**Kick-off: catheter coil winder**

We wind catheter coils as a service inside our customers' plants, on machines that we build, move and repair ourselves. We need a free-standing winder that lays fine wire on a stretched, turning mandrel at a programmed pitch. We will build 12 a year.

**The work**
- Stainless wire, 0.1 mm thick, comes on standard spools 125 mm across and 125 mm long, with a 16 mm bore. A full spool weighs 1.85 kg.
- Mandrels are 0.3 to 6 mm thick, held under a controlled pull of up to 130 N.
- Coils are up to 1,500 mm long, wound in one pass.
- The mandrel turns at up to 800 rpm. The wire's pull is set at up to 0.8 N.
- The pitch can change within a coil, in steps of 0.01 mm.
- The empty return over 1,500 mm takes 12 s at most.

**The operator**
- Stands, with the work 950 to 1,150 mm above the floor.
- Sees single turns as they are laid, and can stop the machine from the same place.
- Keeps spare spools and tools in the machine, and must not reach live parts when fetching them.

**The site**
- Clean production room, 230 V single phase, 1.5 kW at most, no compressed air.
- The station is 2.8 m long. Doorways are 1.0 m wide and 2.0 m high.
- Two people roll the machine into place. It weighs 350 kg at most.
- The electrical equipment follows EN 60204-1.

**Service and cost**
Our technicians repair these machines on site, so they should carry few kinds of spares. Parts and material should cost no more than €20,000 a machine. There is no budget for tooling that 12 machines a year can't repay.

The designer's answer:

**What the winding asks for**

A 0.8 N wire pull at the middle of a mandrel 1.6 m long, stretched by 130 N, moves it 0.8 × 1,600 / (4 × 130) = 2.5 mm. The mandrel therefore needs support beside the coil as well as tension. At 800 rpm it turns at 13.3 Hz, so whirl matters too. The return needs 125 mm/s.

**1. The wire travels, the mandrel stays**

Moving the mandrel past a fixed wire feed would need twice the coil length, over 3 m, in a 2.8 m station. So the head is fixed at the left, a tailstock sets the mandrel's length, and a carriage brings spool, wire guide and microscope along. The wire's line travels 1,720 mm, and the chucks open to about 1,830 mm.

**2. Both ends are driven**

With only the head driven, 0.02 N m of drag in the tail's bearings would twist a 2 mm steel mandrel 1.6 m long by about 15 degrees. A shaft linking the ends would have to follow a tailstock that moves 1.6 m. Two servos, geared by the controller, avoid both.

Each motor sits beside its spindle on a 1:1 belt with centres 52.5 mm apart, because a motor in line would block the 7 mm bore through which a long mandrel passes. At a 3 mm radius the wire asks only 0.0024 N m of a 1.27 N m motor. The size is chosen so that both spindles and the traverse share one motor and one drive as spares.

The spindles are 42CrMo4, each in two 7004 angular contact bearings, with ER11 collets.

**3. Tension without air**

An air cylinder is ruled out by the site. A stepper with an 8 x 2 mm lead screw pulls the tail spindle through a 300 N ring load cell. It is rated 130 N, with a 200 N peak, and has 40 mm of travel. The spindle's axis lies 47 mm above the pull and 42 mm behind it, 63 mm in all, which makes 130 × 0.063 = 8.2 N m. Over the 42 mm steel body of the rail block that is a pair of 195 N forces, against a 6.37 kN rating.

The tailstock is set once per job, so a hand clamp saves the price of another servo axis. 50 N at 75 mm on an M8 lever gives about 2.3 kN. At a friction of 0.1 the brass pin holds 230 N against 130 N.

**4. A steady beside the coil**

An acetal vee, 8 mm thick, travels just ahead of the wire and takes its pull on the bare mandrel. It is changed with the mandrel size.

**5. The traverse screw's lead**

The ball screw is 20 mm thick, with 2,149 mm of thread. With one end fixed and a root of 17.5 mm, its safe speed is 15.1 × 10⁷ × 17.5 / 2,149² = 570 rpm. A 10 mm lead would need 750 rpm for 125 mm/s. The 20 mm lead runs at 450 rpm for 150 mm/s, and a 17-bit encoder still resolves 0.00015 mm.

Thrust is 1.27 × 2π × 0.9 / 0.020 = 359 N. Accelerating a carriage of less than 20 kg at 1 m/s² takes less than 20 N.

**6. A carriage that reaches over the table**

The 12 mm plate reaches 299 mm forward of the slider to the wire guide and microscope. A 40 x 30 mm beam under this tongue is about seven times as stiff as the tongue itself (90,000 against 12,240 mm⁴). It ends 4 mm short of the slider, so there the plate alone carries the load. The first vibration is estimated at 27 Hz, still to be tested.

The spool stands at the rear on a shaft with a 0.1 N m hysteresis brake, which gives 2 N at the full pack's 50 mm radius. A measuring wheel on a load cell reads the pull. A sprung dancer, whose roller moves 54 mm, takes up overrun.

The carriage's sensor sees the tailstock 22 mm before a rubber buffer touches. From 150 mm/s that asks 0.5 m/s².

**7. A cabinet without welding**

A welded frame would need a jig, and its top machined over 2.5 m. Slotted 50 mm aluminium profile needs only sawing, drilling and tapping, and its slots hold panels, hinges and cable supports. Two bays of 1,250 mm stand on eight levelling casters.

The 12 mm tabletop is split at the bays, so each half weighs 30 kg instead of 60. A round dowel and a diamond pin line up the halves. The front rail and the traverse each lie against six pins.

**8. Live parts behind screwed walls**

The 230 V switchgear and the drives are in the rear half of the left bay. Two partitions and a cover are screwed to the frame, so the four doors open only on storage. The sheathed cables of the head and tail motors cross it just under the top frame. Tabletops, doors, frames and every sheet round this compartment have earth lugs. So do the storage's floors, walls and door infills: they lie in rubber, and a damaged motor cable could make them live. Short straps tie the floors and walls to the frame, and each infill to its door's stile.

The stop button opens the drives' torque-off inputs and drops the contactor. A pull wire along the tabletop's front edge does the same, because the far end of a long coil is about 1.5 m from the button. It runs through the two edge blocks, from a switch near the head to an eye at the right.

**Cables**

One drag chain serves the tailstock and one the carriage. Cables drop through grommets and lie on three tie bars. Loops under the tail cover roll as the spindle slides. The panel's cables run inside its post.

**Making, at 12 a year**

- Frame and door members: 6063-T6 profile, sawn; ends square or mitred.
- Traverse base and cover: stock extrusions. The base's rail seats are milled in one holding.
- Panels and covers: 5052-H32 sheet, laser cut and bent, without tools of their own.
- Tabletops, carriage plate, saddle, spindle plates: 6061-T6, milled.
- Spindles, cartridges, hubs: turned. Each spindle's journal and collet seat are ground in one holding.
- Stepper bracket, tie bars and joining plates: S235, laser cut and zinc plated.
- Bought: servos, drives, rails, ball screw, bearings, belts, chains, optics, switchgear, casters.

**Assembly**

1. Build each bay from the bottom frame up, with panels slid in before the top frame closes it. Fit the casters.
2. Join the bays, fit the wired electrical plate and strap the storage's panels to the frame. Add the tabletops, close the 230 V compartment and fit the pull wire.
3. Build the traverse on the bench and set it against its pins.
4. Build the head: spindle, belt, motor plate, motor.
5. Fit the front rail. Run on the tailstock, then fit the stops and its drag chain.
6. Add the carriage with its drag chain, then the panel. Reopen the 230 V compartment to connect the cables, close it and hang the doors. Test the stop circuit and wind a trial coil.

For service, a belt comes off once the motor and its plate are out. The traverse is greased with its cover on.

**Check against the brief**

- Spools: met; hubs suit the 16 mm bore and 125 mm length.
- Mandrels 0.3 to 6 mm: met by the 7 mm bore and the collets; each size needs its own vee.
- Pull 130 N: not shown. The actuator's 130 N rating leaves nothing for the tension slide's friction, which has to be worked out, and a stronger stepper chosen if the rating falls short; the clamp's grip is to be tested.
- Coil 1,500 mm: met, 1,720 mm.
- 800 rpm: met up to about 2.3 mm mandrels. A 2.3 mm one, 1.6 m long at 130 N and 0.038 kg/m with a close-wound coil, whirls at √(130 / 0.038) / (2 × 1.6) = 18 Hz. **Missed** for thicker ones at full length, whose whirl comes close to 13.3 Hz or below it; their safe speed is to be tested. The controller works out the whirl from the job's mandrel size, coil weight, free length and pull, and caps the speed at three quarters of it. That leaves 800 rpm at 2.3 mm. At 6 mm the mandrel's stiffness counts as 49 N more pull, so the cap is 0.75 × √(179 / 0.235) / (2 × 1.6) = 6.5 Hz, or 390 rpm. For 800 rpm, a second steady at mid-length has to be worked out that lets the carriage pass, then closes on the finished coil without shifting its turns: with 0.8 m free, the stiffness counts as 196 N, and a 6 mm mandrel whirls at √(326 / 0.235) / (2 × 0.8) = 23 Hz.
- Wire pull 0.8 N: met by the brake; evenness to be tested.
- Pitch steps: met by resolution; the laid pitch is to be tested.
- Return: met, about 10 s.
- Work height: met, 1,045 mm.
- Seeing single turns: microscope and monitor fitted; to be tested.
- Stop from the same place: met, by the button near the head and by the pull wire along the coil. It spans the 1,720 mm that the winding wire's line travels, with 30 mm to spare at the head and 350 mm at the tail. Only inside the edge blocks, 120 mm each, can't it be gripped.
- Storage away from live parts: met; only sheathed cables and earth wires cross it.
- Supply: 1.5 kW, 230 V, no air: met. At rated torque the two spindles take 106 W each at 800 rpm and the traverse 359 × 0.15 = 54 W. With 120 W at 24 V that is 386 W before losses.
- Clean room: not shown. Belts, greased guides and the cabinet's fan can shed into it, so the customer has to name the room's class, and the particles have to be measured against it.
- Station: met, 2,512 mm over the isolator handle and end caps; the mains lead needs room beyond.
- Doorway: met without the hood, 838 mm deep from edge blocks to rear cable pegs, and 1,740 mm high.
- Mass: met without the hood, estimated at 265 to 290 kg. To be weighed with it.
- Rolled by two people: not shown; the push on the 56 mm casters has to be measured, with the hood on, before release.
- EN 60204-1: to be tested.
- Few kinds of spares: served by the common servo, drive and spindle unit.
- €20,000: not costed; the parts list must be priced before release. Stock profile, laser-cut sheet, the common servo and the hand-set tailstock serve it.

Weak spots:
- The work area is open, with no hood or light curtain, so each site needs a risk assessment. A clear hood, interlocked through the safety relay, must close off the mandrel, the chucks and the carriage's path, and the operator's panel, which hangs into that space, must move outside. The hood has to leave the pull wire outside, pass the doorway and stay within the 60 kg left under the mass limit.
- The front rail and the traverse cross the tabletop's seam and depend on both halves being level. How level, and how the casters restore it after each move, has to be worked out.
- The buffer leaves 8 mm between steady and chuck, but only 3 mm with the tension slide at its inner stop. The rubber's give comes off that, so the striker must reach further toward the head, or the buffer be stiffer, by an amount still to be worked out.

I have yet to put the hood, moved panel, second steady and longer striker or stiffer buffer into the model below. I won't release it without them.

design.py (build123d, millimetres) builds the pieces and their assembly, and ends with product, the parts list, where each made piece names the folder of its shop programs. Its other words: bodies: what moves as one, the first standing still; joins: how the copies of a body hold; joints: a tree, each at 0 in the pose drawn; stops: copies that meet at the end of a range; couples: gears, screws, belts and cables; springs: their two ends; cables: drawn only; order: each copy with the way it comes from, and how far; show: about six seconds of the product at work; yearly: how many are made in a year; spec: the ratings, loads, sizes and flows of such a product; drives: what moves each axis; tools: tool points with their payload; unit: two parts of one bought reducer or screw. Part 1 of 6:

FILE: design.py
"""Catheter coil winder on a two-bay profile cabinet. Its sizes run from the head along the table (x) and from the doors to the rear (y)."""

import math
from contextlib import contextmanager
from functools import cache

from build123d import *


UP, DOWN, RIGHT, LEFT, REAR, FRONT = (0, 0, 1), (0, 0, -1), (1, 0, 0), (-1, 0, 0), (0, 1, 0), (0, -1, 0)
STAND, HANG = (Align.CENTER, Align.CENTER, Align.MIN), (Align.CENTER, Align.CENTER, Align.MAX)
PITCH = {3: 0.5, 4: 0.7, 5: 0.8, 6: 1, 8: 1.25, 12: 1.75}  # ISO coarse threads
CLEAR = {3: 3.4, 4: 4.5, 5: 5.5, 6: 6.6, 8: 9}  # ISO 273 clearance holes
COUNTERBORE = {3: 6.5, 4: 8, 5: 10, 6: 11, 8: 15}
DRILL_POINT = 118  # of the drill press's twist drills
LEAD_IN, SLIP = 0.5, 0.03  # chamfer on what fits; what comes off a shaft that slips into its bore
NIP = 0.5  # the gap under a cap that clamps the outer rings of a pair of bearings
BOX_SEAM = 0.2  # the gap at each corner of a folded box
DOWEL_D, DOWEL_L, DOWEL_PRESS, DOWEL_DEEP = 5, 16, 4.98, 10  # ISO 2338; the reamer of its tight hole, the depth of a blind one
DIAMOND_D, DIAMOND_L, DIAMOND_LAND, DIAMOND_RELIEF = 4.98, 7, 1, 30  # a diamond pin's head takes up 0.05 each way in the distance of two holes
DIAMOND_COLLAR, DIAMOND_RECESS, DIAMOND_SHANK_L = (7, 2), (7.5, 2.3), 7  # its collar lies in a recess, under the piece that it locates


def grid(a, b):
    """The four corners of a pattern a by b."""
    return [(i * a / 2, j * b / 2) for i in (-1, 1) for j in (-1, 1)]


def ring(d, count, start=0):
    """Points on a bolt circle."""
    return [(d / 2 * math.cos(a), d / 2 * math.sin(a)) for a in (math.radians(start + 360 * k / count) for k in range(count))]


def row(length, pitch):
    """Holes at a pitch, centred on a length that starts at 0."""
    count = int((length - 10) // pitch) + 1
    return [(length - (count - 1) * pitch) / 2 + k * pitch for k in range(count)]


def level(points, z):
    return [(x, y, z) for x, y in points]


def across(points, x):
    return [(x, y, z) for y, z in points]


def contour(*steps, inside=False):
    """A turned contour (radius, z) from lengths (diameter, from, to), with a lead-in on each free corner."""
    out, sign = [], -1 if inside else 1
    for k, (d, start, end) in enumerate(steps):
        r, broken = d / 2, d / 2 - sign * LEAD_IN
        free = [j not in range(len(steps)) or sign * (d - steps[j][0]) > 2 * LEAD_IN for j in (k - 1, k + 1)]
        out += [(broken, start), (r, start + LEAD_IN)] if free[0] else [(r, start)]
        out += [(r, end - LEAD_IN), (broken, end)] if free[1] else [(r, end)]
    return out


# ---- Cabinet
BAY, DEPTH, TABLE, TOP_T, FRAME_Z = 1250, 740, 900, 12, 100
LENGTH, FRAME_TOP = 2 * BAY, TABLE - TOP_T
PROFILE, PROFILE_R, CORE = 50, 3, 6.8  # square profile with 8 mm slots; the core takes M8
SLOT, LIP, SLOT_DEEP, SLOT_WIDE = 8.2, 4.5, 12.2, 21
HALF = PROFILE / 2
OPEN_X, OPEN_Y, OPEN_Z = BAY - 2 * PROFILE, DEPTH - 2 * PROFILE, FRAME_TOP - FRAME_Z - 2 * PROFILE
MID_Z = (FRAME_Z + FRAME_TOP) / 2
ACCESS_D, ACCESS_DEEP, END_TAP = 15, 42, 20  # a joint's screw passes down to the far slot
PANEL_T, PANEL_IN = 1.5, 10.5  # how far a panel reaches into its slot
FLOOR_T, FLOOR_W = 3, (OPEN_Y - PROFILE) / 2  # a floor on each side of the centre rail
STRIP_W, STRIP_T, STRIP_BARB = 11, 0.8, 0.4  # the covers of the outer slots
CASTER_X, CASTER_Y, CASTER_TURN = 95, 20, 20  # from the bay's end, from the rail's slot, swivel
CASTER_PLATE, CASTER_SCREWS = (130, 80, 12), 100
JOINER, JOINER_Y, JOINER_Z = (90, 40, 5), 200, (250, 740)  # on the cross rails, and behind the rear posts
TOP_SCREWS = [(x, y) for x in (100, BAY / 2, BAY - 100) for y in (HALF, DEPTH - HALF)] + [(300, DEPTH / 2), (BAY - 300, DEPTH / 2)]
EDGE_BLOCK, EDGE_BLOCK_X, EDGE_SCREWS, EDGE_SLOT_Z = (120, 48, 62), (410, 1118), 70, 13
# The pull wire runs before the table's edge and through the edge blocks: its switch, the switch's screws and place, the eye at its far end, its distance and hole
TRIP_SWITCH, TRIP_SCREWS, TRIP_SWITCH_X, TRIP_EYE_X, TRIP_OUT, TRIP_HOLE = (100, 44, 44), 114, 280, 2440, 30, 10
TRIP_Z = TABLE - TOP_T / 2
FAN_AT, FAN_HOLE, FAN_SCREWS = (120, -190), 115, 105  # on the left end panel, from its middle
ISOLATOR_AT, ISOLATOR_SCREWS, GLAND_AT, PANEL_EARTH = (230, 110), 36, (230, -270), (270, -200)
OUTLET_AT, OUTLET_SLOT, OUTLET_PITCH, OUTLET_COUNT = (170, 240), (160, 5), 12, 9
TIE_BAR, TIE_BAR_T, TIE_BAR_X, TIE_BAR_Z, TIE_BAR_SCREWS = (44, 145), 4, (330, 560, 1070), 790, 24  # the cables lie on these
FRAME_EARTH_X, REAR_EARTH, FLOOR_EARTH = 110, (-250, -250), (300, 0)  # from where the bays meet; from each panel's middle
STRAP_IN, STRAP_STUB = 60, 14  # a storage panel's lug from the opening's edge; the straight ends of its earth strap
STORAGE_WALL_EARTH, STORAGE_FLOOR_EARTH = (-250, OPEN_Z / 2 - STRAP_IN), (OPEN_X / 2 - STRAP_IN, FLOOR_W / 2 - STRAP_IN)

# ---- The 230 V compartment is the rear half of the left bay; its three inner walls are screwed to the rails, and none opens without a key
WALL_FLANGE, WALL_GAP, WALL_EARTH = 36, 1, (0, -200)
WALL_Y = DEPTH / 2 + HALF - WALL_GAP
PARTITION_X, PARTITION_W, PARTITION_SCREWS = 30, (OPEN_Y - PROFILE) / 2 - WALL_GAP, 200
PARTITION_GROMMETS = [(95, 300), (45, 300)]  # power, signals; from its middle
GEAR_COVER_X, GEAR_COVER_SCREWS = (PARTITION_X + PARTITION_W + 2 * WALL_GAP, BAY - WALL_GAP), (-380, 0, 380)

# ---- Doors
DOOR_W, DOOR_H, DOOR_GAP, DOOR_T, BORDER, DOOR_WALL = 570, 678, 3, 20, 45, 2.5
INFILL_T, INFILL_Y, GROOVE_W, GROOVE_DEEP, GROOVE_PLAY, DOOR_SQUEEZE = 3, 4, 5, 8, 1, 0.5
CHAMBER, CLEAT_LEG, SLEEVE_HOLE = 30, 62, 9
PULL, PULL_MOUTH, PULL_X, PULL_Z = (56, 104), (32, 80), 104, 18  # frame, mouth, from the bay's middle, above the door's middle
PULL_LIP, PULL_DEEP, PULL_WALL = 8, 20, 1.2  # the fingers hook behind the lip
PULL_CUP = (PULL_MOUTH[0] + PULL_LIP, PULL_MOUTH[1])
HINGE_Z, HINGE_W, HINGE_H, HINGE_T, HINGE_SCREWS = (245, -211), 82, 56, 6, 30
HINGE_REACH = HALF + DOOR_GAP / 2  # from the pin to the screws
CATCH_X, STRIKE_T = 45, 1.2
DOOR_EARTH, RIVET_HOLE = (DOOR_WALL + CHAMBER / 2, 30), 6  # from the hinge edge, above the middle
INFILL_EARTH = (95, 90)  # likewise

# ---- Spindle unit, the same at head and tail; z points to the chuck from the cartridge's seat, x to the motor
AXIS_Y, AXIS_Z, MANDREL_D = 90, 1045, 2
SPINDLE_BEARING, BEARING_GAP = (20, 42, 12), 22  # 7004
CARTRIDGE_D, FLANGE_D, FLANGE_T, CAP_T, SPINDLE_PLATE_T = 54, 72, 8, 5, 16
FLANGE_SCREWS = ring(62, 4, 45)
SHOULDER_Z, JOURNAL_END, PULLEY_Z, PULLEY_L, NOSE_Z = 6, -40, -73, 22, 50
SPINDLE_BORE, DRIVE_D, DRIVE_FLAT, FLAT_L = 7, 14, 6.2, 10
TAPER_D, TAPER_ANGLE = 11, 8  # ER11 collet seat, DIN 6499
TAPER_L = (TAPER_D - SPINDLE_BORE) / 2 / math.tan(math.radians(TAPER_ANGLE))
NOSE_THREAD, NUT_THREAD = (14, 0.75, 41, NOSE_Z), (20, 1, PULLEY_Z + PULLEY_L, -41)  # diameter, pitch, from, to
RELIEFS = [(18.4, -41, -38.5), (19.4, SHOULDER_Z - 2, SHOULDER_Z), (12.8, 38.5, 41)]
SPANNER, SPANNER_Z, SPANNER_W = 22, 29, 12  # flats that hold the spindle while its collet nut is tightened
SPINDLE_STEPS = [(DRIVE_D, PULLEY_Z, NUT_THREAD[2]), (20, *NUT_THREAD[2:]), RELIEFS[0], (20, RELIEFS[0][2], RELIEFS[1][1]), RELIEFS[1],
                 (26, SHOULDER_Z, RELIEFS[2][1]), RELIEFS[2], (14, *NOSE_THREAD[2:])]
SPINDLE = contour(*SPINDLE_STEPS), [(SPINDLE_BORE / 2, PULLEY_Z), (SPINDLE_BORE / 2, NOSE_Z - TAPER_L), (TAPER_D / 2, NOSE_Z)]
CARTRIDGE = contour((CARTRIDGE_D - SLIP, -43, 0), (FLANGE_D, 0, FLANGE_T)), [(18, -43)] + contour((36, -43, JOURNAL_END), (42, JOURNAL_END, FLANGE_T), inside=True)[2:]
CAP_TOP = FLANGE_T + NIP + CAP_T
CAP = contour((41.9, SHOULDER_Z, FLANGE_T + NIP), (FLANGE_D, FLANGE_T + NIP, CAP_TOP)), contour((36, SHOULDER_Z, FLANGE_T), (26.6, FLANGE_T, CAP_TOP), inside=True)
INNER_SPACER = contour((26, 0, BEARING_GAP)), contour((20.1, 0, BEARING_GAP), inside=True)
OUTER_SPACER = contour((41.9, 0, BEARING_GAP)), contour((36, 0, BEARING_GAP), inside=True)
BELT_PITCH, BELT_TEETH, BELT_W, PULLEY_TEETH = 5, 45, 9, 24  # HTD 5M
BELT_CENTRES = (BELT_TEETH - PULLEY_TEETH) * BELT_PITCH / 2
STANDOFF_L, STANDOFFS = 60, [(x, y) for x in (0, 34) for y in (-36, 36)]
MOTOR_PLATE_T, MOTOR_PLATE_W, BELT_TAKE_UP = 8, 84, 6
MOTOR_Z = -SPINDLE_PLATE_T - STANDOFF_L - MOTOR_PLATE_T
SERVO, SERVO_L, SERVO_FLANGE, SERVO_PILOT, SERVO_SHAFT, SERVO_SCREWS = 60, 110, 8, 50, 30, ring(70, 4, 45)  # 60 mm servo face

# ---- Head
HEAD_X, HEAD_L, HEAD_W, HEAD_H, HEAD_SHEET, HEAD_SIDE_H = 285, 209, 124, 197, 3, 160
HEAD_END_T, HEAD_BASE_T = 10, 12
HEAD_BASE_L = HEAD_L - SPINDLE_PLATE_T - HEAD_END_T
HEAD_BOLTS = [(x, y) for x in (-28, 22 - HEAD_BASE_L) for y in (-46, 46)]  # from the base's right end
HEAD_DOWELS, HEAD_DOWEL_L, HEAD_BOLT_SINK = [(-52, -46), (46 - HEAD_BASE_L, 46)], 20, 3
NOSE_DOWELS = [(y, HEAD_BASE_T / 2) for y in (-48, 48)]
HEAD_CABLE, HEAD_EARTH = (-140, 0), (-95, 36)
HEAD_FOOT_SCREWS, HEAD_SIDE_SCREWS, HEAD_LID_SCREW = (-30, 0, 30), (20, 80, 140), 176
HEAD_EDGES = (-SPINDLE_PLATE_T / 2, HEAD_END_T / 2 - HEAD_L)

# ---- Profile rails: width, height, waist, hole pitch, screw, counterbore and its depth; block: top, gap, width, length, hole pattern, thread depth
RAIL_30, BLOCK_30 = (28, 26, 20.5, 80, 8, 14, 12), (45, 6, 60, 97.4, 40, 10)
RAIL_15, BLOCK_15 = (15, 15, 11, 60, 4, 7.5, 5.3), (28, 4.3, 34, 61.4, 26, 5)
RAIL_MINI, BLOCK_MINI = (15, 10, 12.6, 40, 3, 6, 4.5), (16, 4, 32, 58.8, 25, 4)
FRONT_RAIL_X, FRONT_RAIL_L, FRONT_RAIL_Y = 300, 2160, 125
DATUM_X = (350, 750, 1120, 1420, 1900, 2400)  # the front rail and the module lie against a row of pins each
NIPPLE_Z, NIPPLE_LEAN = 23.5, 25  # on the end of a size 15 block; toward the slit beside the module's cover
STOP, STOP_SCREWS, BUFFER, BUFFER_AT, BUFFER_SCREWS = (20, 52, 34), 32, (60, 22, 24), (570, 97), 34

# ---- Tailstock; x from the saddle's middle, y from the front rail
TAIL_X, SADDLE_L, SADDLE_Y, SADDLE_T = 1292, 244, (-101, 49), 12
SADDLE_Z = TABLE + BLOCK_30[0]
SADDLE_TOP = SADDLE_Z + SADDLE_T
TAIL_BLOCKS, COVER_SCREWS, SADDLE_EARTH = (-71, 71), (-92, 92), (2, -47)
SLIDE_SWITCHES = [(-102, -38), (-12, -38)]  # at home, and at the end of the pull
CLAMP_W, CLAMP_Y, CLAMP_H, CLAMP_DROP, CLAMP_SCREWS = 36, (-98, -15), 39, 22.3, [(x, y) for x in (-11, 11) for y in (-86, -27)]
LEVER_Y, LEVER_STUD, LEVER_L, LEVER_W, LEVER_ANGLE, LEVER_SWING = -102, 25, 78, 10, 35, 90
LEVER_OPEN = math.radians(LEVER_ANGLE + LEVER_SWING)
CLAMP_NOSE_X, CLAMP_NOSE_Y = (-36, (CLAMP_DROP * math.cos(LEVER_OPEN) - LEVER_W / 2) / math.sin(LEVER_OPEN)), -123  # the open lever leans on it
CLAMP_PIN_D, CLAMP_PIN_L = 6.5, -RAIL_30[0] / 2 - LEVER_Y - LEVER_STUD
MINI_RAIL_X, MINI_RAIL_L, MINI_BLOCK_X, TENSION = -117, 110, -77, (-5, 35)
TENSION_STOPS = [(MINI_BLOCK_X + travel + side * (BLOCK_MINI[3] + DOWEL_D) / 2, 11.5) for travel, side in zip(TENSION, (-1, 1))]  # pins before the block's ends
TAIL_SEAT_X, TAIL_ROLL = -112, 40  # the cartridge's seat; the motor lies this far below the level
SLIDE, SLIDE_SCREWS, SLIDE_DOWELS = (66, 64, 8), (-26, 26), [(SPINDLE_PLATE_T / 2, y) for y in (-13, 13)]
SLIDE_Z = SADDLE_TOP + BLOCK_MINI[0]
TAIL_PLATE_Y, TAIL_PLATE_H = (-95, SLIDE[1] / 2), 104
PULL_Y, PULL_AXIS_Z, STEPPER_X, LEAD_SCREW_L = -77, 998, 76, 180
RING_CELL, CELL_SCREWS, LEAD_NUT_SCREWS = (32, 12), ring(24, 2, 90), ring(16, 2)
STEPPER, STEPPER_L, STEPPER_SCREWS = 42.3, 40, grid(31, 31)  # NEMA 17 face
STEPPER_BRACKET, STEPPER_BRACKET_T, STEPPER_FOOT_SCREWS = (34, 46, 65), 4, [(-24, -14), (-24, 14)]
COVER_T, COVER_H, COVER_SKIRT = 2, 147, 10
GUARD_W, GUARD_T, GUARD_POCKET, GUARD_HOLE, GUARD_SCREWS, GUARD_SINK = 80, 16, (FLANGE_D + 2, 13.5), 28, (-25, 25), 6
COVER_NOTCH = GUARD_W + 2
COVER_SLOT, COVER_SLOT_Z, WINDOW, WINDOW_T = (138, 26), 1036, (142, 46), 3
# The chain bracket, from its cable entry and the top of its shelf: edges of its tall leg and its shelf, height of the entry and the leg
ENTRY_X, BRACKET_LEG, BRACKET_SHELF, ENTRY_Z, BRACKET_TOP = -52, (-25, 18), (22, 62), 42, 62
CHAIN_BRACKET_T, SHELF_L, BRACKET_SCREWS = 4, 106, (-12, 48)
# The striker, from the same x, the bracket's rear face and the saddle's underside: its face, where it narrows, its foot and its buffer
STRIKER_X, STRIKER_W, STRIKER_Z, STRIKER_NECK, STRIKER_FOOT, STRIKER_BUFFER = -103, 60, (37, 107), -60, (58, 55), (18, 49)
TAIL_LEADS = {"motor": 6, "earth": 3, "encoder": 5, "home": 3, "stepper": 4, "load cell": 3}  # their diameters, round the entry

# ---- Drag chains: width, height, bend radius, link pitch, y; x of the fixed end, the bend and the moving end
TAIL_CHAIN, TAIL_CHAIN_X = (62, 28, 60, 35, 231), (1480, 1810, 1258)
CARRIAGE_CHAIN, CARRIAGE_CHAIN_X = (44, 20, 50, 28, 648), (1305, 1365, 455)
CHAIN_EAR, CHAIN_FLOOR = 12, 3

# ---- Linear module; y from its middle, z from the table. Base and cover are a stock system's sections, bought by the length
MODULE_X, MODULE_L, MODULE_Y, MODULE_W, MODULE_WALL, MODULE_SIDE = 302, 2143, 538, 140, 5, 56
MODULE_FLOOR, PAD_Z, MODULE_RAIL_Y, MODULE_RAIL_X, MODULE_RAIL_L = 8, 10, 45, 8, 2130
MODULE_GROOVES, GROOVE = (19, 38), (7, 2.5)
MODULE_BOLTS = [(x, y) for x in (20, 540, 1080, 1580, 2120) for y in (-22, 22)]
LOW_PORTS, HIGH_PORTS, PORT_D = [(-60, 6), (60, 6)], [(-37, 76), (37, 76)], 3.3
END_DOWELS = [(y, PAD_Z / 2) for y in (-MODULE_RAIL_Y, MODULE_RAIL_Y)]
SHOULDER_Y = MODULE_RAIL_Y + RAIL_15[0] / 2  # each rail lies against a milled shoulder
LID_W, LID_Z, LID_LIP, LID_T = 100, 80, 62, 2.5
LID_NOTCH_L, LID_NOTCH_Z = 90, 70  # the lips are cut back before the end cap
END_BLOCK_T, END_CAP_T, END_H, SCOOP_R, SCOOP_Z, SCOOP_DEEP = 20, 30, 83, 36, 98, 2
SCREW_Z, SCREW_D, SCREW_LEAD, JOURNAL = 34, 20, 20, 15
SCREW_X = MODULE_X - 4
SCREW_L = MODULE_X + MODULE_L + 2 - SCREW_X
SCREW_BEARING, NUT_D, NUT_SCREWS = (JOURNAL, 32, 9), 39, [p for k, p in enumerate(ring(50, 6, 30)) if k % 3 != 1]
SCREW_SPACER = contour((20, 0, 10)), contour((JOURNAL + 0.1, 0, 10), inside=True)
HOUSING_L, HOUSING, HOUSING_BORE, COUPLING_L, COUPLING_X, COUPLING_SCREWS = 78, 62, 28, 34, 16, (21, 45)
SCREW_FLAT, HOUSING_EARTH = 5.3, 50
BEARING_PROUD, THRUST_CAP_T, THRUST_CAP_SCREWS = 2, 6, ring(41, 4, 45)
THRUST_CAP_FLOOR = THRUST_CAP_T - BEARING_PROUD + NIP
THRUST_CAP = (contour((SERVO_PILOT - SLIP, 0, THRUST_CAP_T)),
              contour((HOUSING_BORE, 0, THRUST_CAP_FLOOR), (SCREW_BEARING[1], THRUST_CAP_FLOOR, THRUST_CAP_T), inside=True))
GREASE_HOLE, NUT_PORT, NUT_NIPPLE_LEAN = 12, (-25, 0), 52  # a gun's lance reaches the nipples; the port in the nut's flange
SLIDER_X, SLIDER_L, SLIDER_W, SLIDER_TOP, TRAVERSE = 420, 160, 128, 88, (-20, 1700)
SLIDER_Z = PAD_Z + BLOCK_15[0]
SLIDER_BLOCKS, EAR_SCREWS = grid(98, 2 * MODULE_RAIL_Y), grid(98, 116)
TUNNEL_W, TUNNEL_Z, HUMP_W, HUMP_Z, GUTTER_W, GUTTER_Z = 55, 58, 84, 70, 10, 59
NUT_BLOCK, NUT_BLOCK_SCREWS = (40, 54, 47), [(x, y) for x in (-20, -32) for y in (-21, 21)]
SKID, SKID_SCREWS, SKID_SINK = (150, 24, LID_Z - LID_T - HUMP_Z - 0.2), 60, 3.5
BUMPER_Z, BUMPER_L, SWITCH_X, SWITCH_Z = 62, 15, (375, 420, 2140), 49

# ---- Carriage, in the machine's x and y
CARRIAGE_T = 12
CARRIAGE_Z = TABLE + SLIDER_TOP
CARRIAGE_TOP = CARRIAGE_Z + CARRIAGE_T
CARRIAGE_LEFT, CARRIAGE_REAR = 325, 754
CARRIAGE_OUTLINE = [(CARRIAGE_LEFT, 175), (410, 175), (410, 462), (500, 462), (500, CARRIAGE_REAR), (CARRIAGE_LEFT, CARRIAGE_REAR)]
BEAM, BEAM_Y, BEAM_PITCH = (40, 225, 30), 245, 40  # stiffens the plate from the slider to the wire guide
FLAG, FLAG_Y, FLAG_SCREWS = (30, 8, 42), 622, 18
WIRE_X, WIRE_Z = 380, AXIS_Z + MANDREL_D / 2
GUIDE_W, GUIDE_Y, GUIDE_Z, CHANNEL_W, CHANNEL_Y, CHANNEL_Z = 28, (195, 297), (1004, 1063), 10.2, 222, 1040
GUIDE_RODS, ROD_D, ROD_L, ROD_IN, GUIDE_ROLLER_Y, GUIDE_SENSOR = (250, 282), 12, 82, 20, 283, (222, 1018)
ROD_CLAMP_Y, ROD_CLAMP_T, ROD_CLAMP_SCREWS, YOKE = (236, 310), 20, (266, 301), (20, 56, 6)
STAR_STUD = 20
SHANK_D, SHANK_L, NOZZLE_ARM_L, NOZZLE_L, NOZZLE_STEP, WIRE_BORE = 10, 16, 47, 53, 30, 4
EYE_D, EYE_TIP, EYE_SEAT, EYE_MOUTH, EYE_BORE, FUNNEL_D = 5, 5, 5.1, 4.4, 0.8, 7  # each mouth is wider than the bore before it
FUNNEL = [(FUNNEL_D / 2, -SHANK_L), (WIRE_BORE / 2, (FUNNEL_D - WIRE_BORE) / 2 / math.tan(math.radians(30)) - SHANK_L)]
NOZZLE_ARM = (contour((SHANK_D - SLIP, -SHANK_L, 0), (20, 0, NOZZLE_ARM_L)),
              [*FUNNEL, (WIRE_BORE / 2, NOZZLE_ARM_L - SHANK_L - 2), (SHANK_D / 2, NOZZLE_ARM_L - SHANK_L - 2), (SHANK_D / 2, NOZZLE_ARM_L)])
NOZZLE = (contour((SHANK_D - SLIP, -SHANK_L, 0), (24, 0, 28))[:-2] + [(12, 28), (4, NOZZLE_L - EYE_TIP)],
          [*FUNNEL, (WIRE_BORE / 2, NOZZLE_STEP), (EYE_SEAT / 2, NOZZLE_STEP), (EYE_SEAT / 2, NOZZLE_L - EYE_TIP)])
# The steady takes the wire's pull on the bare mandrel, just ahead of the coil
STEADY_X, STEADY_T, STEADY_FOOT, STEADY_Z, STEADY_TIP = 396, 8, (180, 212), (1022, 1034), AXIS_Y - 4
STEADY_BOLTS = [(STEADY_X + STEADY_T / 2, y) for y in (188, 204)]
VEE, VEE_PLAY, VEE_SCREWS = (18, 32, 8), 0.05, [(y, sum(STEADY_Z) / 2) for y in (STEADY_TIP + 4.5, STEADY_TIP + 13.5)]
ROLLER_D, WHEEL_D, ROLLER_W, ROLLER_GROOVE = 24, 54, 10, 2
TENSIONER_X, TENSIONER_T, TENSIONER_Y, TENSIONER_Z = 405, 8, (468, 586), (1180, 1346)
TENSIONER_ROLLERS, WHEEL_AT, WIRE_CELL_SCREWS, KNOB_Z = [(482, 1331), (572, 1331)], (541, 1257), ring(22, 3, 90), 1210
LEG_T, LEG_H, LEG_SCREWS, LEGS = 12, 232, (190, 222), {"wide": (486, 32, (-9, 9)), "slim": (578, 12, (0,))}  # y, width, foot screws
ROLLER_X = TENSIONER_X + TENSIONER_T + ROLLER_W / 2
EYELET, EYELET_Z, EYELET_HOLDER, EYELET_HOLDER_Z, EYELET_SCREWS = (6, 4), 1344, (20, 52, 3), 1300, (1306, 1320)
# The dancer takes up what the spool overruns: pivot, length, lean at rest, swing; its tail; its spring lies at an angle to the tail's path
DANCER_AT, DANCER_L, DANCER_LEAN, DANCER_SWING = (548, 1322), 105, 13, 30
DANCER_T, DANCER_W, DANCER_HUB, DANCER_TAIL, DANCER_STOP_R, DANCER_SPACER = 5, 8, 20, 25, 15, 8
DANCER_BEARING, DANCER_SEAT, WASHER_T = (4, 13, 5), 12.99, 0.8  # 624, pressed in
SPRING_WIRE, SPRING_D, SPRING_COILS, SPRING_FREE, SPRING_L, SPRING_ANGLE, SPRING_OFF, ANCHOR_D = 0.6, 7, 10, 15.5, 17, 15, 10.5, 5
UPRIGHT_T, UPRIGHT_Y, UPRIGHT_W, UPRIGHT_TOP, UPRIGHT_HEAD = 12, 720, 62, 1580, (141, 137)
UPRIGHT_HOLES = [(1511, 22), (1470, 22), (1261, 22), (1201, 32)]  # height, diameter
UPRIGHT_FOOT, FOOT_SCREWS, FOOT_SCREW_Z, PEG_Z = (30, 60), (-18, 18), 42, 1118
SPOOL_Z, SPOOL_D, SPOOL_L, SPOOL_BORE, SPOOL_SEAT, DRIVE_PIN_R = 1353, 125, 125, 16, 24, 20  # DIN 46399 spool 125
UPRIGHT_X = ROLLER_X - SPOOL_L / 2 - SPOOL_SEAT  # the spool's middle is in line with the eyelet and the rollers
SPIGOT_D, SPIGOT_L, SPIGOT_TIP = SPOOL_BORE - 0.1, 10, 11.6  # a cone as long again lifts the spool onto each spigot
PAYOFF_BEARING, PAYOFF_L, PAYOFF_D, PAYOFF_SPIGOT, BRAKE_L, PAYOFF_SHAFT = (10, 26, 8), 50, 60, 32, 42, (-103, 308)
PAYOFF_SCREWS, BRAKE_SCREWS = ring(46, 3), ring(46, 3, 60)
PAYOFF_HOUSING = contour((PAYOFF_D, -PAYOFF_L, 0), (PAYOFF_SPIGOT - SLIP, 0, 6)), contour((26, -PAYOFF_L, -4), (22, -4, 6), inside=True)
PAYOFF_SPACER = contour((25.9, 0, 26)), contour((22, 0, 26), inside=True)
DRIVE_HUB = (contour((14, -4, 14), (50, 14, SPOOL_SEAT), (SPIGOT_D, SPOOL_SEAT, SPOOL_SEAT + SPIGOT_L))[:-2]
             + [(SPIGOT_D / 2, SPOOL_SEAT + SPIGOT_L), (SPIGOT_TIP / 2, SPOOL_SEAT + 2 * SPIGOT_L)], [(5, -4), (5, SPOOL_SEAT + 2 * SPIGOT_L)])
CLAMP_HUB = ([(SPIGOT_TIP / 2, -2 * SPIGOT_L), (SPIGOT_D / 2, -SPIGOT_L)] + contour((SPIGOT_D, -SPIGOT_L, 0), (32, 0, 44))[2:-2] + [(16, 44), (9, 64)],
             [(5, -2 * SPIGOT_L), (5, 64)])
LENS_REACH, LENS_SWING, LENS_Z, LENS_D, CAMERA_Z, MOUNT_Z, MONITOR_Z, COLLAR_Z = 115, 18, 1140, 40, 1366, 1245, 1325, 1056
CAMERA_POST_D, CAMERA_POST_L, COLLAR_H, MOUNT_FOOT = 20, 404, 18, 12  # the mount's sleeve begins this far up, and stands on a collar
CAMERA_POST = (WIRE_X - LENS_REACH * math.sin(math.radians(LENS_SWING)), AXIS_Y + LENS_REACH * math.cos(math.radians(LENS_SWING)))
BOARD, BOARD_T, BOARD_SCREWS, BOARD_HOLE, BOARD_AT, BOARD_LIFT = (56, 80), 1.6, grid(48, 72), 3.2, (460, 538), 16
BOARD_COVER, BOARD_COVER_T, BOARD_PEGS = (66, 88, 33), 1.5, [(-21, -51), (24, -52), (-1, 52)]

# ---- Operator's panel; x to the right and y up as the operator sees it
SCREEN_AT, SCREEN_YAW, SCREEN_TILT = (285, 250, 1600), 27, 4
BOX, BOX_T = (350, 268, 80), 2
BACK_T, BACK_FLANGE, BOX_SCREWS, BOX_SCREW_Z = 4, 24, (-115, 115), 16
TOUCH_X, TOUCH, TOUCH_CUT, TOUCH_PROUD, TOUCH_DEEP = -26, (271, 213), (260, 202), 6, 34  # 10 inch touch panel
DISPLAY, DISPLAY_Y = (224, 158), 6
BUTTON_X, BUTTON_Y, BUTTON_HOLE = 142, (92, 26, -32, -92), 22.3
TILT_BLOCK, TILT_BLOCK_Y, TILT_SCREWS, BACK_CABLE = (30, 70, 36), 30, (-24, 24), (-50, 30)
POST_BACK, POST_D, POST_WALL, POST_SEAT, POST_TOP = 438, 28, 3, 28.3, 1500
POST_AT = (SCREEN_AT[0] - POST_BACK * math.sin(math.radians(SCREEN_YAW)), SCREEN_AT[1] + POST_BACK * math.cos(math.radians(SCREEN_YAW)))
POST_WAY = 22  # for the cables, in the tabletop, the foot and the head
POST_FOOT_T, POST_FOOT_H, POST_SCREWS = 10, 55, ring(62, 4, 45)
POST_FOOT = contour((80, 0, POST_FOOT_T), (44, POST_FOOT_T, POST_FOOT_H)), contour((POST_WAY, 0, POST_FOOT_T), (POST_SEAT, POST_FOOT_T, POST_FOOT_H), inside=True)
POST_HEAD, POST_HEAD_IN, ARM_W, ARM_T = (40, 72, 46), 34, 30, 10
ARM_ROOT, ARM_SCREWS, HEAD_SET_SCREWS = (-22, -7), (0, 22), (-24, -10)  # from the post's top
ARM_LEVER_L = 45

# The tension board's terminals: x, y, poles
TERMINALS = {"controller": (7, 33, 6), "brake": (-11, 33, 2), "load cell": (-11.5, -33, 4), "sensor": (3, -33, 3), "vision": (14, -33, 2)}
TERMINAL_Z = 4  # the wires' height over the board

# ---- Holes in the tabletop, in the machine's x and y
GROMMET_HOLE = 25
HEAD_BASE_X = HEAD_X - SPINDLE_PLATE_T
TABLE_CABLES = {"motor": (130, 450), "stop": (324, 75), "tail": (1400, TAIL_CHAIN[4]), "carriage": (1170, CARRIAGE_CHAIN[4]), "head": (HEAD_BASE_X + HEAD_CABLE[0], AXIS_Y)}

# ---- Electrical plate, in the machine's x and z
PLATE_X, PLATE_Z, PLATE_T = (445, BAY - 5), (280, 880), 5
PLATE_Y = DEPTH - PROFILE - PLATE_T
PLATE_SCREWS = [(x, FRAME_TOP - HALF) for x in (480, 820, 1160)] + [(BAY - HALF, z) for z in (320, 600)]
SERVO_DRIVES, STEPPER_DRIVER, FILTER_AT, PLATE_BOARD, EARTH_AT = [(x, 690) for x in (640, 710, 780)], (860, 690), (530, 690), (990, 690), [(480, 330), (510, 330)]
SERVO_DRIVE, STEPPER_DRIVE, FILTER = (40, 160, 130), (34, 110, 76), (58, 90, 46)  # width, height, depth
HAT_X, HAT_L, HAT_Z, HAT_SCREWS, HAT_FIRST = 480, 660, 450, (15, 330, 645), 510  # top-hat rail 35 x 7.5, EN 60715
SWITCHGEAR = {"Circuit breaker": (36, 86, 70), "Contactor": (45, 78, 86), "Power supply": (40, 125, 113), "Safety relay": (45, 100, 114),
              "Motion controller": (150, 90, 76), "Terminal row": (156, 56, 46)}


# ======== Features that many pieces share

def facing(way, points):
    """A place at each point, with its z along the way."""
    return [Plane(origin=p, z_dir=way).location for p in points]


def block(x, y, z, mode=Mode.ADD):
    """A box between three pairs of coordinates."""
    with Locations(tuple(sum(span) / 2 for span in (x, y, z))):
        Box(*(abs(span[1] - span[0]) for span in (x, y, z)), mode=mode)


def span(size):
    return -size / 2, size / 2


def boss(way, points, d, length):
    with Locations(*facing(way, points)):
        Cylinder(d / 2, length, align=STAND)


def drilled(way, points, d, depth):
    """Holes into the face that looks along the way."""
    with Locations(*facing(way, points)):
        Cylinder(d / 2, depth, align=HANG, mode=Mode.SUBTRACT)


def tap_drill(m):
    return round(m - PITCH[m] + 0.01, 1)


def tapped(way, points, m, depth):
    """Blind threads, drilled three pitches deeper."""
    drilled(way, points, tap_drill(m), depth + 3 * PITCH[m])
    drilled(way, points, m, depth)


def flared(way, points, small, large):
    with Locations(*facing(way, points)):
        Cone(small / 2, large / 2, (large - small) / 2, align=HANG, mode=Mode.SUBTRACT)


def countersunk(way, points, m, depth):
    """For ISO 10642 screws."""
    drilled(way, points, CLEAR[m], depth)
    flared(way, points, CLEAR[m], 2.24 * m)


def counterbored(way, points, m, depth, sink):
    drilled(way, points, CLEAR[m], depth)
    drilled(way, points, COUNTERBORE[m], sink)


def seat(way, points, d, depth):
    """A fitting bore with its lead-in."""
    drilled(way, points, d, depth)
    flared(way, points, d, d + 2 * LEAD_IN)


def dowel_pair(way, points, depth, pointed=False):
    """The tight holes of a round dowel and a diamond pin. In a plate's edge the recess is pointed: the collar's rim sits on the drill's cone."""
    (d, deep), slope = DIAMOND_RECESS, 1 / math.tan(math.radians(DRILL_POINT / 2))
    wall = deep - pointed * slope * (d - DIAMOND_COLLAR[0]) / 2
    drilled(way, points, DOWEL_PRESS, depth)
    drilled(way, points[1:], d, wall)
    if pointed:
        with Locations(*facing(way, [Vector(points[1]) - Vector(way) * wall])):
            Cone(0, d / 2, slope * d / 2, align=HANG, mode=Mode.SUBTRACT)


def half_section(outer, inner=None):
    """What is revolved for a turned piece."""
    inner = inner or [(0, outer[0][1]), (0, outer[-1][1])]
    with BuildSketch(Plane.XZ) as half:
        Polygon(*outer, *inner[::-1], align=None)
    return half.sketch


def turned(outer, inner=None):
    with BuildPart() as piece:
        revolve(half_section(outer, inner), Axis.Z)
    return piece.part


def outline(points, radius=0, plane=Plane.XY):
    """A closed outline with rounded corners."""
    with BuildSketch(plane) as shape:
        with BuildLine():
            Polyline(*points, close=True)
        make_face()
        if radius:
            fillet(shape.vertices(), radius)
    return shape.sketch


def rounded(a, b, radius, plane=Plane.XY, at=(0, 0)):
    with BuildSketch(plane) as shape:
        with Locations(at):
            RectangleRounded(a, b, radius)
    return shape.sketch


def slots(length, width, points, plane=Plane.XY):
    with BuildSketch(plane) as shape:
        with Locations(*points):
            SlotOverall(length, width)
    return shape.sketch


def mirrored(half):
    """A section from its right half."""
    return half + [(-u, v) for u, v in half[::-1]]


def bent_section(points, t, plane):
    """A sheet's section along its outer corners, the metal to the left of the way, bent to an inner radius of t."""
    corners = [Vector(*p) for p in points]
    lefts = [Vector(a.Y - b.Y, b.X - a.X).normalized() * t for a, b in zip(corners, corners[1:])]
    inner = [p + shift for p, shift in zip(corners, [lefts[0], *(a + b for a, b in zip(lefts, lefts[1:])), lefts[-1]])]
    with BuildSketch(plane) as shape:
        with BuildLine():
            FilletPolyline(*corners, radius=2 * t)
            FilletPolyline(*inner, radius=t)
            Line(corners[0], inner[0])
            Line(corners[-1], inner[-1])
        make_face()
    return shape.sketch


def u_section(width, height, t, plane):
    """A channel with its back on the top and its legs hanging down."""
    return bent_section([(width / 2, -height), (width / 2, 0), (-width / 2, 0), (-width / 2, -height)], t, plane)


def pan(length, width, height, t):
    """A sheet with four walls folded down; the long walls cover the ends of the short ones."""
    relief = 2 * t + 0.5
    with BuildPart() as box:
        extrude(u_section(width, height, t, Plane.YZ), length / 2 - relief, both=True)
        extrude(u_section(length, height, t, Plane.XZ), width / 2 - relief, both=True)
        for side in (-1, 1):
            block(span(length), (side * width / 2, side * (width / 2 - t)), (-height, -relief))
            block((side * length / 2, side * (length / 2 - t)), span(width - 2 * (t + BOX_SEAM)), (-height, -relief))
    return box.part


# ======== Cabinet

@cache
def profile_section():
    lip, floor = HALF - LIP, HALF - SLOT_DEEP
    groove = mirrored([(SLOT / 2, HALF + 1), (SLOT / 2, lip), (SLOT_WIDE / 2, lip), (SLOT_WIDE / 2, floor + 2), (SLOT_WIDE / 2 - 2, floor)])
    with BuildSketch() as section:
        RectangleRounded(PROFILE, PROFILE, PROFILE_R)
        with PolarLocations(0, 4):
            Polygon(*groove, align=None, mode=Mode.SUBTRACT)
            Polygon(*mirrored([(4.5, 6.5), (8, floor - 2.5)]), align=None, mode=Mode.SUBTRACT)
        with Locations(*grid(35.6, 35.6)):
            RectangleRounded(10, 10, 1.5, mode=Mode.SUBTRACT)
        Circle(CORE / 2, mode=Mode.SUBTRACT)
    return section.sketch


def frame_member(length, end_taps=True, access=()):
    """A length of profile along z, with its ends tapped and holes (way, z) for the screws of the joints."""
    with BuildPart() as member:
        extrude(profile_section(), length / 2, both=True)
        if end_taps:
            drilled(UP, [(0, 0, length / 2)], 8, END_TAP)
            drilled(DOWN, [(0, 0, -length / 2)], 8, END_TAP)
        for way, z in access:
            drilled(way, [Vector(way) * HALF + (0, 0, z)], ACCESS_D, ACCESS_DEEP)
    return member.part


LONG_ACCESS = [(way, side * (BAY / 2 - HALF)) for way in (RIGHT, REAR) for side in (-1, 1)]
CROSS_ACCESS = [(RIGHT, 0)]


@cache
def make_long_rail():
    return frame_member(BAY, False, LONG_ACCESS)


@cache
def make_cross_rail():
    return frame_member(OPEN_Y, True, CROSS_ACCESS)


@cache
def make_post():
    return frame_member(OPEN_Z)


@cache
def make_centre_rail():
    return frame_member(OPEN_X)


def notched(a, b, reach, notch):
    """The outline of what reaches into the slots round an opening a by b, with its corners cut out."""
    x, y = a / 2, b / 2
    quarter = [(x + reach, y - notch), (x - notch, y - notch), (x - notch, y + reach)]
    return mirrored([(u, -v) for u, v in quarter[::-1]] + quarter)


def panel(a, b, t=PANEL_T, earth=None):
    with BuildPart() as sheet:
        extrude(outline(notched(a, b, PANEL_IN, 0.5)), t)
        if earth:
            drilled(UP, [(*earth, t)], CLEAR[4], t)
    return sheet.part


@cache
def make_rear_panel():
    return panel(OPEN_X, OPEN_Z, earth=STORAGE_WALL_EARTH)


@cache
def make_earthed_rear_panel():
    return panel(OPEN_X, OPEN_Z, earth=REAR_EARTH)


@cache
def make_floor_panel():
    return panel(OPEN_X, FLOOR_W, FLOOR_T, STORAGE_FLOOR_EARTH)


@cache
def make_earthed_floor_panel():
    return panel(OPEN_X, FLOOR_W, FLOOR_T, FLOOR_EARTH)


@cache
def make_right_end_panel():
    return panel(OPEN_Y, OPEN_Z, earth=STORAGE_WALL_EARTH)


@cache
def make_left_end_panel():
    with BuildPart() as sheet:
        add(panel(OPEN_Y, OPEN_Z))
        with BuildSketch():  # fan, isolator, mains gland, earth screw and air outlet
            for at, d, screws in ((FAN_AT, FAN_HOLE, FAN_SCREWS), (ISOLATOR_AT, 14, ISOLATOR_SCREWS)):
                with Locations(at):
                    Circle(d / 2)
                    with Locations(*grid(screws, screws)):
                        Circle(CLEAR[4] / 2)
            with Locations(GLAND_AT):
                Circle(20.3 / 2)
            with Locations(PANEL_EARTH):
                Circle(CLEAR[4] / 2)
            with Locations(OUTLET_AT), GridLocations(1, OUTLET_PITCH, 1, OUTLET_COUNT):
                SlotOverall(*OUTLET_SLOT)
        extrude(amount=PANEL_T, mode=Mode.SUBTRACT)
    return sheet.part


WALL_SCREW_Z = DEPTH / 2 - WALL_Y


def inner_wall(width, bolts):
    """A channel that stands between two rails; z looks into the compartment."""
    with BuildPart() as wall:
        extrude(u_section(OPEN_Z, WALL_FLANGE, PANEL_T, Plane.YZ), width / 2, both=True)
        drilled(REAR, [(x, OPEN_Z / 2, WALL_SCREW_Z) for x in bolts], CLEAR[6], OPEN_Z)
        drilled(UP, [(*WALL_EARTH, 0)], CLEAR[4], PANEL_T)
    return wall.part


@cache
def make_partition():
    with BuildPart() as wall:
        add(inner_wall(PARTITION_W, span(PARTITION_SCREWS)))
        drilled(UP, level(PARTITION_GROMMETS, 0), GROMMET_HOLE, PANEL_T)
    return wall.part


@cache
def make_gear_cover():
    return inner_wall(GEAR_COVER_X[1] - GEAR_COVER_X[0], GEAR_COVER_SCREWS)


@cache
def make_caster_plate():
    length, width, t = CASTER_PLATE
    with BuildPart() as plate:
        extrude(rounded(length, width, 6, at=(0, width / 2 - HALF)), t)
        countersunk(DOWN, [(x, 0, 0) for x in span(CASTER_SCREWS)], 6, t)
        drilled(DOWN, [(0, CASTER_Y, 0)], 12, t)  # M12 for the caster's stem
    return plate.part


@cache
def make_joining_plate():
    with BuildPart() as plate:
        extrude(rounded(*JOINER[:2], 5), JOINER[2])
        drilled(UP, [(x, 0, JOINER[2]) for x in span(PROFILE)], CLEAR[6], JOINER[2])
    return plate.part


@cache
def make_tie_bar():
    """From the slot in the centre rail's rear face."""
    (width, length), t = TIE_BAR, TIE_BAR_T
    under = TIE_BAR_Z - t - (FRAME_TOP - HALF)
    with BuildPart() as bar:
        extrude(bent_section([(0, 15), (0, under), (length, under)], t, Plane.YZ), width / 2, both=True)
        drilled(REAR, [(x, t, 0) for x in span(TIE_BAR_SCREWS)], CLEAR[6], t)
        extrude(slots(24, 5, [(y, 0) for y in range(32, length - 15, 31)], Plane((0, 0, under), x_dir=REAR, z_dir=UP)), t, mode=Mode.SUBTRACT)  # for cable ties
    return bar.part


def chain_ears(chain, x):
    """Where the two screws of a drag chain's end link stand."""
    return [(x + CHAIN_EAR, chain[4] + y) for y in span(chain[0] + CHAIN_EAR)]


FRONT_RAIL_BOLTS = [(FRONT_RAIL_X + x, FRONT_RAIL_Y) for x in row(FRONT_RAIL_L, RAIL_30[3])]
STOP_X = FRONT_RAIL_X + FRONT_RAIL_L + STOP[0] / 2
STOP_BOLTS = [(STOP_X, FRONT_RAIL_Y + y) for y in span(STOP_SCREWS)]
BUFFER_BOLTS = [(BUFFER_AT[0] + x, BUFFER_AT[1]) for x in span(BUFFER_SCREWS)]
TABLE_HEAD_BOLTS = [(HEAD_BASE_X + x, AXIS_Y + y) for x, y in HEAD_BOLTS]
TABLE_DOWELS = [(HEAD_BASE_X + x, AXIS_Y + y) for x, y in HEAD_DOWELS]
TABLE_MODULE_BOLTS = [(MODULE_X + x, MODULE_Y + y) for x, y in MODULE_BOLTS]
TABLE_POST_BOLTS = [(POST_AT[0] + x, POST_AT[1] + y) for x, y in POST_SCREWS]
TABLE_CHAIN_BOLTS = chain_ears(TAIL_CHAIN, TAIL_CHAIN_X[0]) + chain_ears(CARRIAGE_CHAIN, CARRIAGE_CHAIN_X[0])
TABLE_EARTH = [(BAY - 160, 680), (BAY + 200, 680)]
DATUM_PINS = [(x, y + (width + DOWEL_D) / 2) for y, width in ((FRONT_RAIL_Y, RAIL_30[0]), (MODULE_Y, MODULE_W)) for x in DATUM_X]
SEAM_DOWELS = [(y, -TOP_T / 2) for y in (FRONT_RAIL_Y, MODULE_Y)]  # line up the two halves
SEAM_SLIP = 5.03  # in this hole the seam's diamond pin takes up 0.11 each way


def tabletop(start):
    """The half of the tabletop that begins at this x; its holes are threaded right through."""
    holes = [(8, FRONT_RAIL_BOLTS + TABLE_HEAD_BOLTS), (6, STOP_BOLTS + BUFFER_BOLTS + TABLE_MODULE_BOLTS + TABLE_POST_BOLTS),
             (4, TABLE_CHAIN_BOLTS + TABLE_EARTH), (DOWEL_PRESS, DATUM_PINS), (GROMMET_HOLE, list(TABLE_CABLES.values())), (POST_WAY, [POST_AT])]
    with BuildPart() as top:
        block((0, BAY), (0, DEPTH), (-TOP_T, 0))
        countersunk(UP, level(TOP_SCREWS, 0), 6, TOP_T)
        for d, points in holes:
            if own := [(x - start, y, 0) for x, y in points if start < x < start + BAY]:
                drilled(UP, own, d, TOP_T)
    return top.part


@cache
def make_left_tabletop():
    with BuildPart() as top:
        add(tabletop(0))
        tapped(FRONT, [(TRIP_SWITCH_X + x, 0, -TOP_T / 2) for x in span(TRIP_SCREWS)], 5, 12)
        dowel_pair(UP, level(TABLE_DOWELS, 0), TOP_T)
        dowel_pair(RIGHT, across(SEAM_DOWELS, BAY), DOWEL_DEEP, pointed=True)
    return top.part


@cache
def make_right_tabletop():
    with BuildPart() as top:
        add(tabletop(BAY))
        tapped(FRONT, [(TRIP_EYE_X - BAY, 0, -TOP_T / 2)], 5, 12)
        for at, d in zip(across(SEAM_DOWELS, 0), (DOWEL_D, SEAM_SLIP)):
            drilled(LEFT, [at], d, DOWEL_DEEP)
    return top.part


@cache
def make_edge_block():
    length, depth, height = EDGE_BLOCK
    with BuildPart() as body:
        extrude(rounded(length, height, 3, Plane.XZ, (0, height / 2 - EDGE_SLOT_Z)), depth)
        counterbored(FRONT, [(x, -depth, 0) for x in span(EDGE_SCREWS)], 6, depth, 8)
        for way in (LEFT, RIGHT):  # the pull wire passes
            seat(way, [(way[0] * length / 2, -TRIP_OUT, TRIP_Z - FRAME_TOP + HALF)], TRIP_HOLE, length)
    return body.part


# ======== Doors

@cache
def door_section():
    front, back, root = INFILL_Y, INFILL_Y + GROOVE_W, BORDER - GROOVE_DEEP
    wall = CHAMBER + 2 * DOOR_WALL
    with BuildSketch() as section:
        Polygon((0, 0), (BORDER - 2, 0), (BORDER, 2), (BORDER, front), (root, front), (root, back), (BORDER, back), (BORDER, back + DOOR_WALL),
                (wall, back + DOOR_WALL), (wall, DOOR_T), (0, DOOR_T), align=None)
        with Locations((wall / 2, DOOR_T / 2)):
            Rectangle(CHAMBER, DOOR_T - 2 * DOOR_WALL, mode=Mode.SUBTRACT)
    return section.sketch


def hinge_holes(hand, y=0):
    return [(HINGE_REACH - DOOR_GAP / 2, y, hand * z + dz) for z in HINGE_Z for dz in span(HINGE_SCREWS)]


def earth_holes(hand):
    """For the strap from the post, and for the infill's."""
    return [(DOOR_EARTH[0], DOOR_T, hand * z) for z in (DOOR_EARTH[1], INFILL_EARTH[1])]


def door_member(length, hand=0):
    """A mitred length of door profile along z, its outer edge on x = 0."""
    with BuildPart() as member:
        extrude(door_section(), length / 2, both=True)
        split(bisect_by=Plane((0, 0, length / 2), z_dir=(-1, 0, -1)))
        split(bisect_by=Plane((0, 0, -length / 2), z_dir=(-1, 0, 1)))
        if hand:
            drilled(FRONT, hinge_holes(hand), CLEAR[6], DOOR_T)
            drilled(REAR, hinge_holes(hand, DOOR_T), SLEEVE_HOLE, DOOR_T / 2)
            drilled(REAR, earth_holes(hand), RIVET_HOLE, DOOR_T / 2)
    return member.part


@cache
def make_door_rail():
    return door_member(DOOR_W)


@cache
def make_meeting_stile():
    return door_member(DOOR_H)


@cache
def make_left_hinge_stile():
    return door_member(DOOR_H, 1)


@cache
def make_right_hinge_stile():
    return door_member(DOOR_H, -1)


DOOR_X = OPEN_X / 2 - DOOR_GAP - DOOR_W / 2  # a door's middle from the bay's middle
INFILL = [size - 2 * (BORDER - GROOVE_DEEP + GROOVE_PLAY) for size in (DOOR_W, DOOR_H)]


@cache
def make_door_infill():
    with BuildPart() as infill:
        extrude(rounded(*INFILL, 2), INFILL_T / 2, both=True)
        extrude(rounded(PULL_CUP[0] + 0.3, PULL_CUP[1] + 0.3, 4, at=(DOOR_X - PULL_X + PULL_LIP / 2, PULL_Z)), INFILL_T, both=True, mode=Mode.SUBTRACT)
        drilled(UP, [(INFILL_EARTH[0] - DOOR_W / 2, INFILL_EARTH[1], INFILL_T / 2)], CLEAR[4], INFILL_T)
    return infill.part

# ======== Spindle unit

@cache
def make_spindle():
    with BuildPart() as spindle:
        revolve(half_section(*SPINDLE), Axis.Z)
        block((DRIVE_FLAT, DRIVE_D), span(DRIVE_D), (PULLEY_Z, PULLEY_Z + FLAT_L), Mode.SUBTRACT)  # for the pulley's set screw
        for side in (-1, 1):
            block((side * SPANNER / 2, side * SPANNER), span(SPANNER), [SPANNER_Z + z for z in span(SPANNER_W)], Mode.SUBTRACT)
    return spindle.part


@cache
def make_cartridge():
    with BuildPart() as cartridge:
        revolve(half_section(*CARTRIDGE), Axis.Z)
        drilled(UP, level(FLANGE_SCREWS, FLANGE_T), CLEAR[4], FLANGE_T)
    return cartridge.part


@cache
def make_bearing_cap():
    with BuildPart() as cap:
        revolve(half_section(*CAP), Axis.Z)
        drilled(UP, level(FLANGE_SCREWS, CAP_TOP), CLEAR[4], CAP_T)
    return cap.part


@cache
def make_inner_spacer():
    return turned(*INNER_SPACER)


@cache
def make_outer_spacer():
    return turned(*OUTER_SPACER)


@cache
def make_motor_plate():
    with BuildPart() as plate:
        extrude(outline(mirrored([(MOTOR_PLATE_W / 2, -12), (MOTOR_PLATE_W / 2, 44), (29.5, BELT_CENTRES + 29.5)]), 5, Plane(origin=(0, 0, 0), x_dir=FRONT, z_dir=UP)), MOTOR_PLATE_T, dir=UP)
        seat(DOWN, [(BELT_CENTRES, 0, 0)], SERVO_PILOT, MOTOR_PLATE_T)
        drilled(DOWN, [(BELT_CENTRES + x, y, 0) for x, y in SERVO_SCREWS], 5, MOTOR_PLATE_T)
        drilled(DOWN, [(0, 0, 0)], 11, MOTOR_PLATE_T)  # the mandrel passes
        extrude(slots(CLEAR[5] + BELT_TAKE_UP, CLEAR[5], STANDOFFS), MOTOR_PLATE_T, mode=Mode.SUBTRACT)
    return plate.part


def unit_plane(origin, way, roll):
    """A spindle unit whose chuck points along the way and whose motor lies so many degrees below the level."""
    return Plane(origin, x_dir=(0, math.cos(math.radians(roll)), -math.sin(math.radians(roll))), z_dir=way)


def spindle_holes(plane):
    """The cartridge's seat and screws, and the standoffs' threads from behind."""
    seat(plane.z_dir, [plane.origin], CARTRIDGE_D, SPINDLE_PLATE_T)
    drilled(plane.z_dir, [plane.from_local_coords(p) for p in level(FLANGE_SCREWS, 0)], 4, SPINDLE_PLATE_T)
    tapped(-plane.z_dir, [plane.from_local_coords(p) for p in level(STANDOFFS, -SPINDLE_PLATE_T)], 5, 10)


# ======== Head; x from the nose plate's face, y from the spindle, z from the table

def head_wall(x0, x1):
    """A plate across the head, with the threads for the sides and the lid."""
    with BuildPart() as wall:
        with BuildSketch(Plane.YZ.offset(x0)) as face:
            Rectangle(HEAD_W, HEAD_H, align=(Align.CENTER, Align.MIN))
            fillet(face.vertices().group_by(Axis.Y)[-1], HEAD_SHEET + 1)
        extrude(amount=x1 - x0)
        for way in (FRONT, REAR):
            tapped(way, [((x0 + x1) / 2, way[1] * HEAD_W / 2, z) for z in (*HEAD_SIDE_SCREWS, HEAD_LID_SCREW)], 4, 9)
    return wall.part


@cache
def make_head_nose_plate():
    with BuildPart() as plate:
        add(head_wall(-SPINDLE_PLATE_T, 0))
        spindle_holes(unit_plane((0, 0, AXIS_Z - TABLE), RIGHT, 90))
        counterbored(RIGHT, [(0, y, HEAD_BASE_T / 2 + 0.5) for y in HEAD_FOOT_SCREWS], 5, SPINDLE_PLATE_T, 6)
        drilled(RIGHT, across(NOSE_DOWELS, 0), DOWEL_D, SPINDLE_PLATE_T)
    return plate.part


@cache
def make_head_end_plate():
    with BuildPart() as plate:
        add(head_wall(-HEAD_L, HEAD_END_T - HEAD_L))
        drilled(LEFT, [(-HEAD_L, 0, AXIS_Z - TABLE)], 11, HEAD_END_T)
        countersunk(LEFT, [(-HEAD_L, y, HEAD_BASE_T / 2 + 0.5) for y in HEAD_FOOT_SCREWS], 5, HEAD_END_T)
    return plate.part


@cache
def make_head_base():
    with BuildPart() as base:
        block((-HEAD_BASE_L, 0), span(HEAD_W), (0, HEAD_BASE_T))
        counterbored(UP, level(HEAD_BOLTS, HEAD_BASE_T), 8, HEAD_BASE_T, HEAD_BOLT_SINK)
        drilled(UP, level([HEAD_EARTH], HEAD_BASE_T), 4, HEAD_BASE_T)
        drilled(UP, level(HEAD_DOWELS, HEAD_BASE_T), DOWEL_D, HEAD_BASE_T)
        dowel_pair(RIGHT, across(NOSE_DOWELS, 0), DOWEL_DEEP, pointed=True)
        drilled(UP, level([HEAD_CABLE], HEAD_BASE_T), 36, HEAD_BASE_T)
        for way, x in ((RIGHT, 0), (LEFT, -HEAD_BASE_L)):
            tapped(way, [(x, y, HEAD_BASE_T / 2 + 0.5) for y in HEAD_FOOT_SCREWS], 5, 12)
    return base.part


@cache
def make_head_side():
    with BuildPart() as side:
        block((-HEAD_L, 0), (0, HEAD_SIDE_H), span(HEAD_SHEET))
        drilled(UP, [(x, z, HEAD_SHEET / 2) for x in HEAD_EDGES for z in HEAD_SIDE_SCREWS], CLEAR[4], HEAD_SHEET)
    return side.part


@cache
def make_head_lid():
    width, top = HEAD_W + 2 * HEAD_SHEET, HEAD_H + HEAD_SHEET
    with BuildPart() as lid:
        extrude(u_section(width, top - HEAD_SIDE_H - 0.5, HEAD_SHEET, Plane.YZ), HEAD_L, dir=LEFT)
        drilled(FRONT, [(x, -width / 2, HEAD_LID_SCREW - top) for x in HEAD_EDGES], CLEAR[4], width)
    return lid.part


# ======== Tailstock

@cache
def make_rail_stop():
    with BuildPart() as stop:
        extrude(rounded(*STOP[:2], 3), STOP[2])
        counterbored(UP, [(0, y, STOP[2]) for y in span(STOP_SCREWS)], 6, STOP[2], 9)
    return stop.part


TAIL_BLOCK_SCREWS = [(x + dx, dy) for x in TAIL_BLOCKS for dx, dy in grid(BLOCK_30[4], BLOCK_30[4])]
MINI_RAIL_SCREWS = [(MINI_RAIL_X + x, 0) for x in row(MINI_RAIL_L, RAIL_MINI[3])]
STEPPER_BOLTS = [(STEPPER_X + x, PULL_Y + y) for x, y in STEPPER_FOOT_SCREWS]
GUARD_BOLTS = [(x, SADDLE_Z + SADDLE_T / 2 - AXIS_Z) for x in GUARD_SCREWS]
BRACKET_BOLTS = [(ENTRY_X + x, SADDLE_Y[1]) for x in BRACKET_SCREWS]
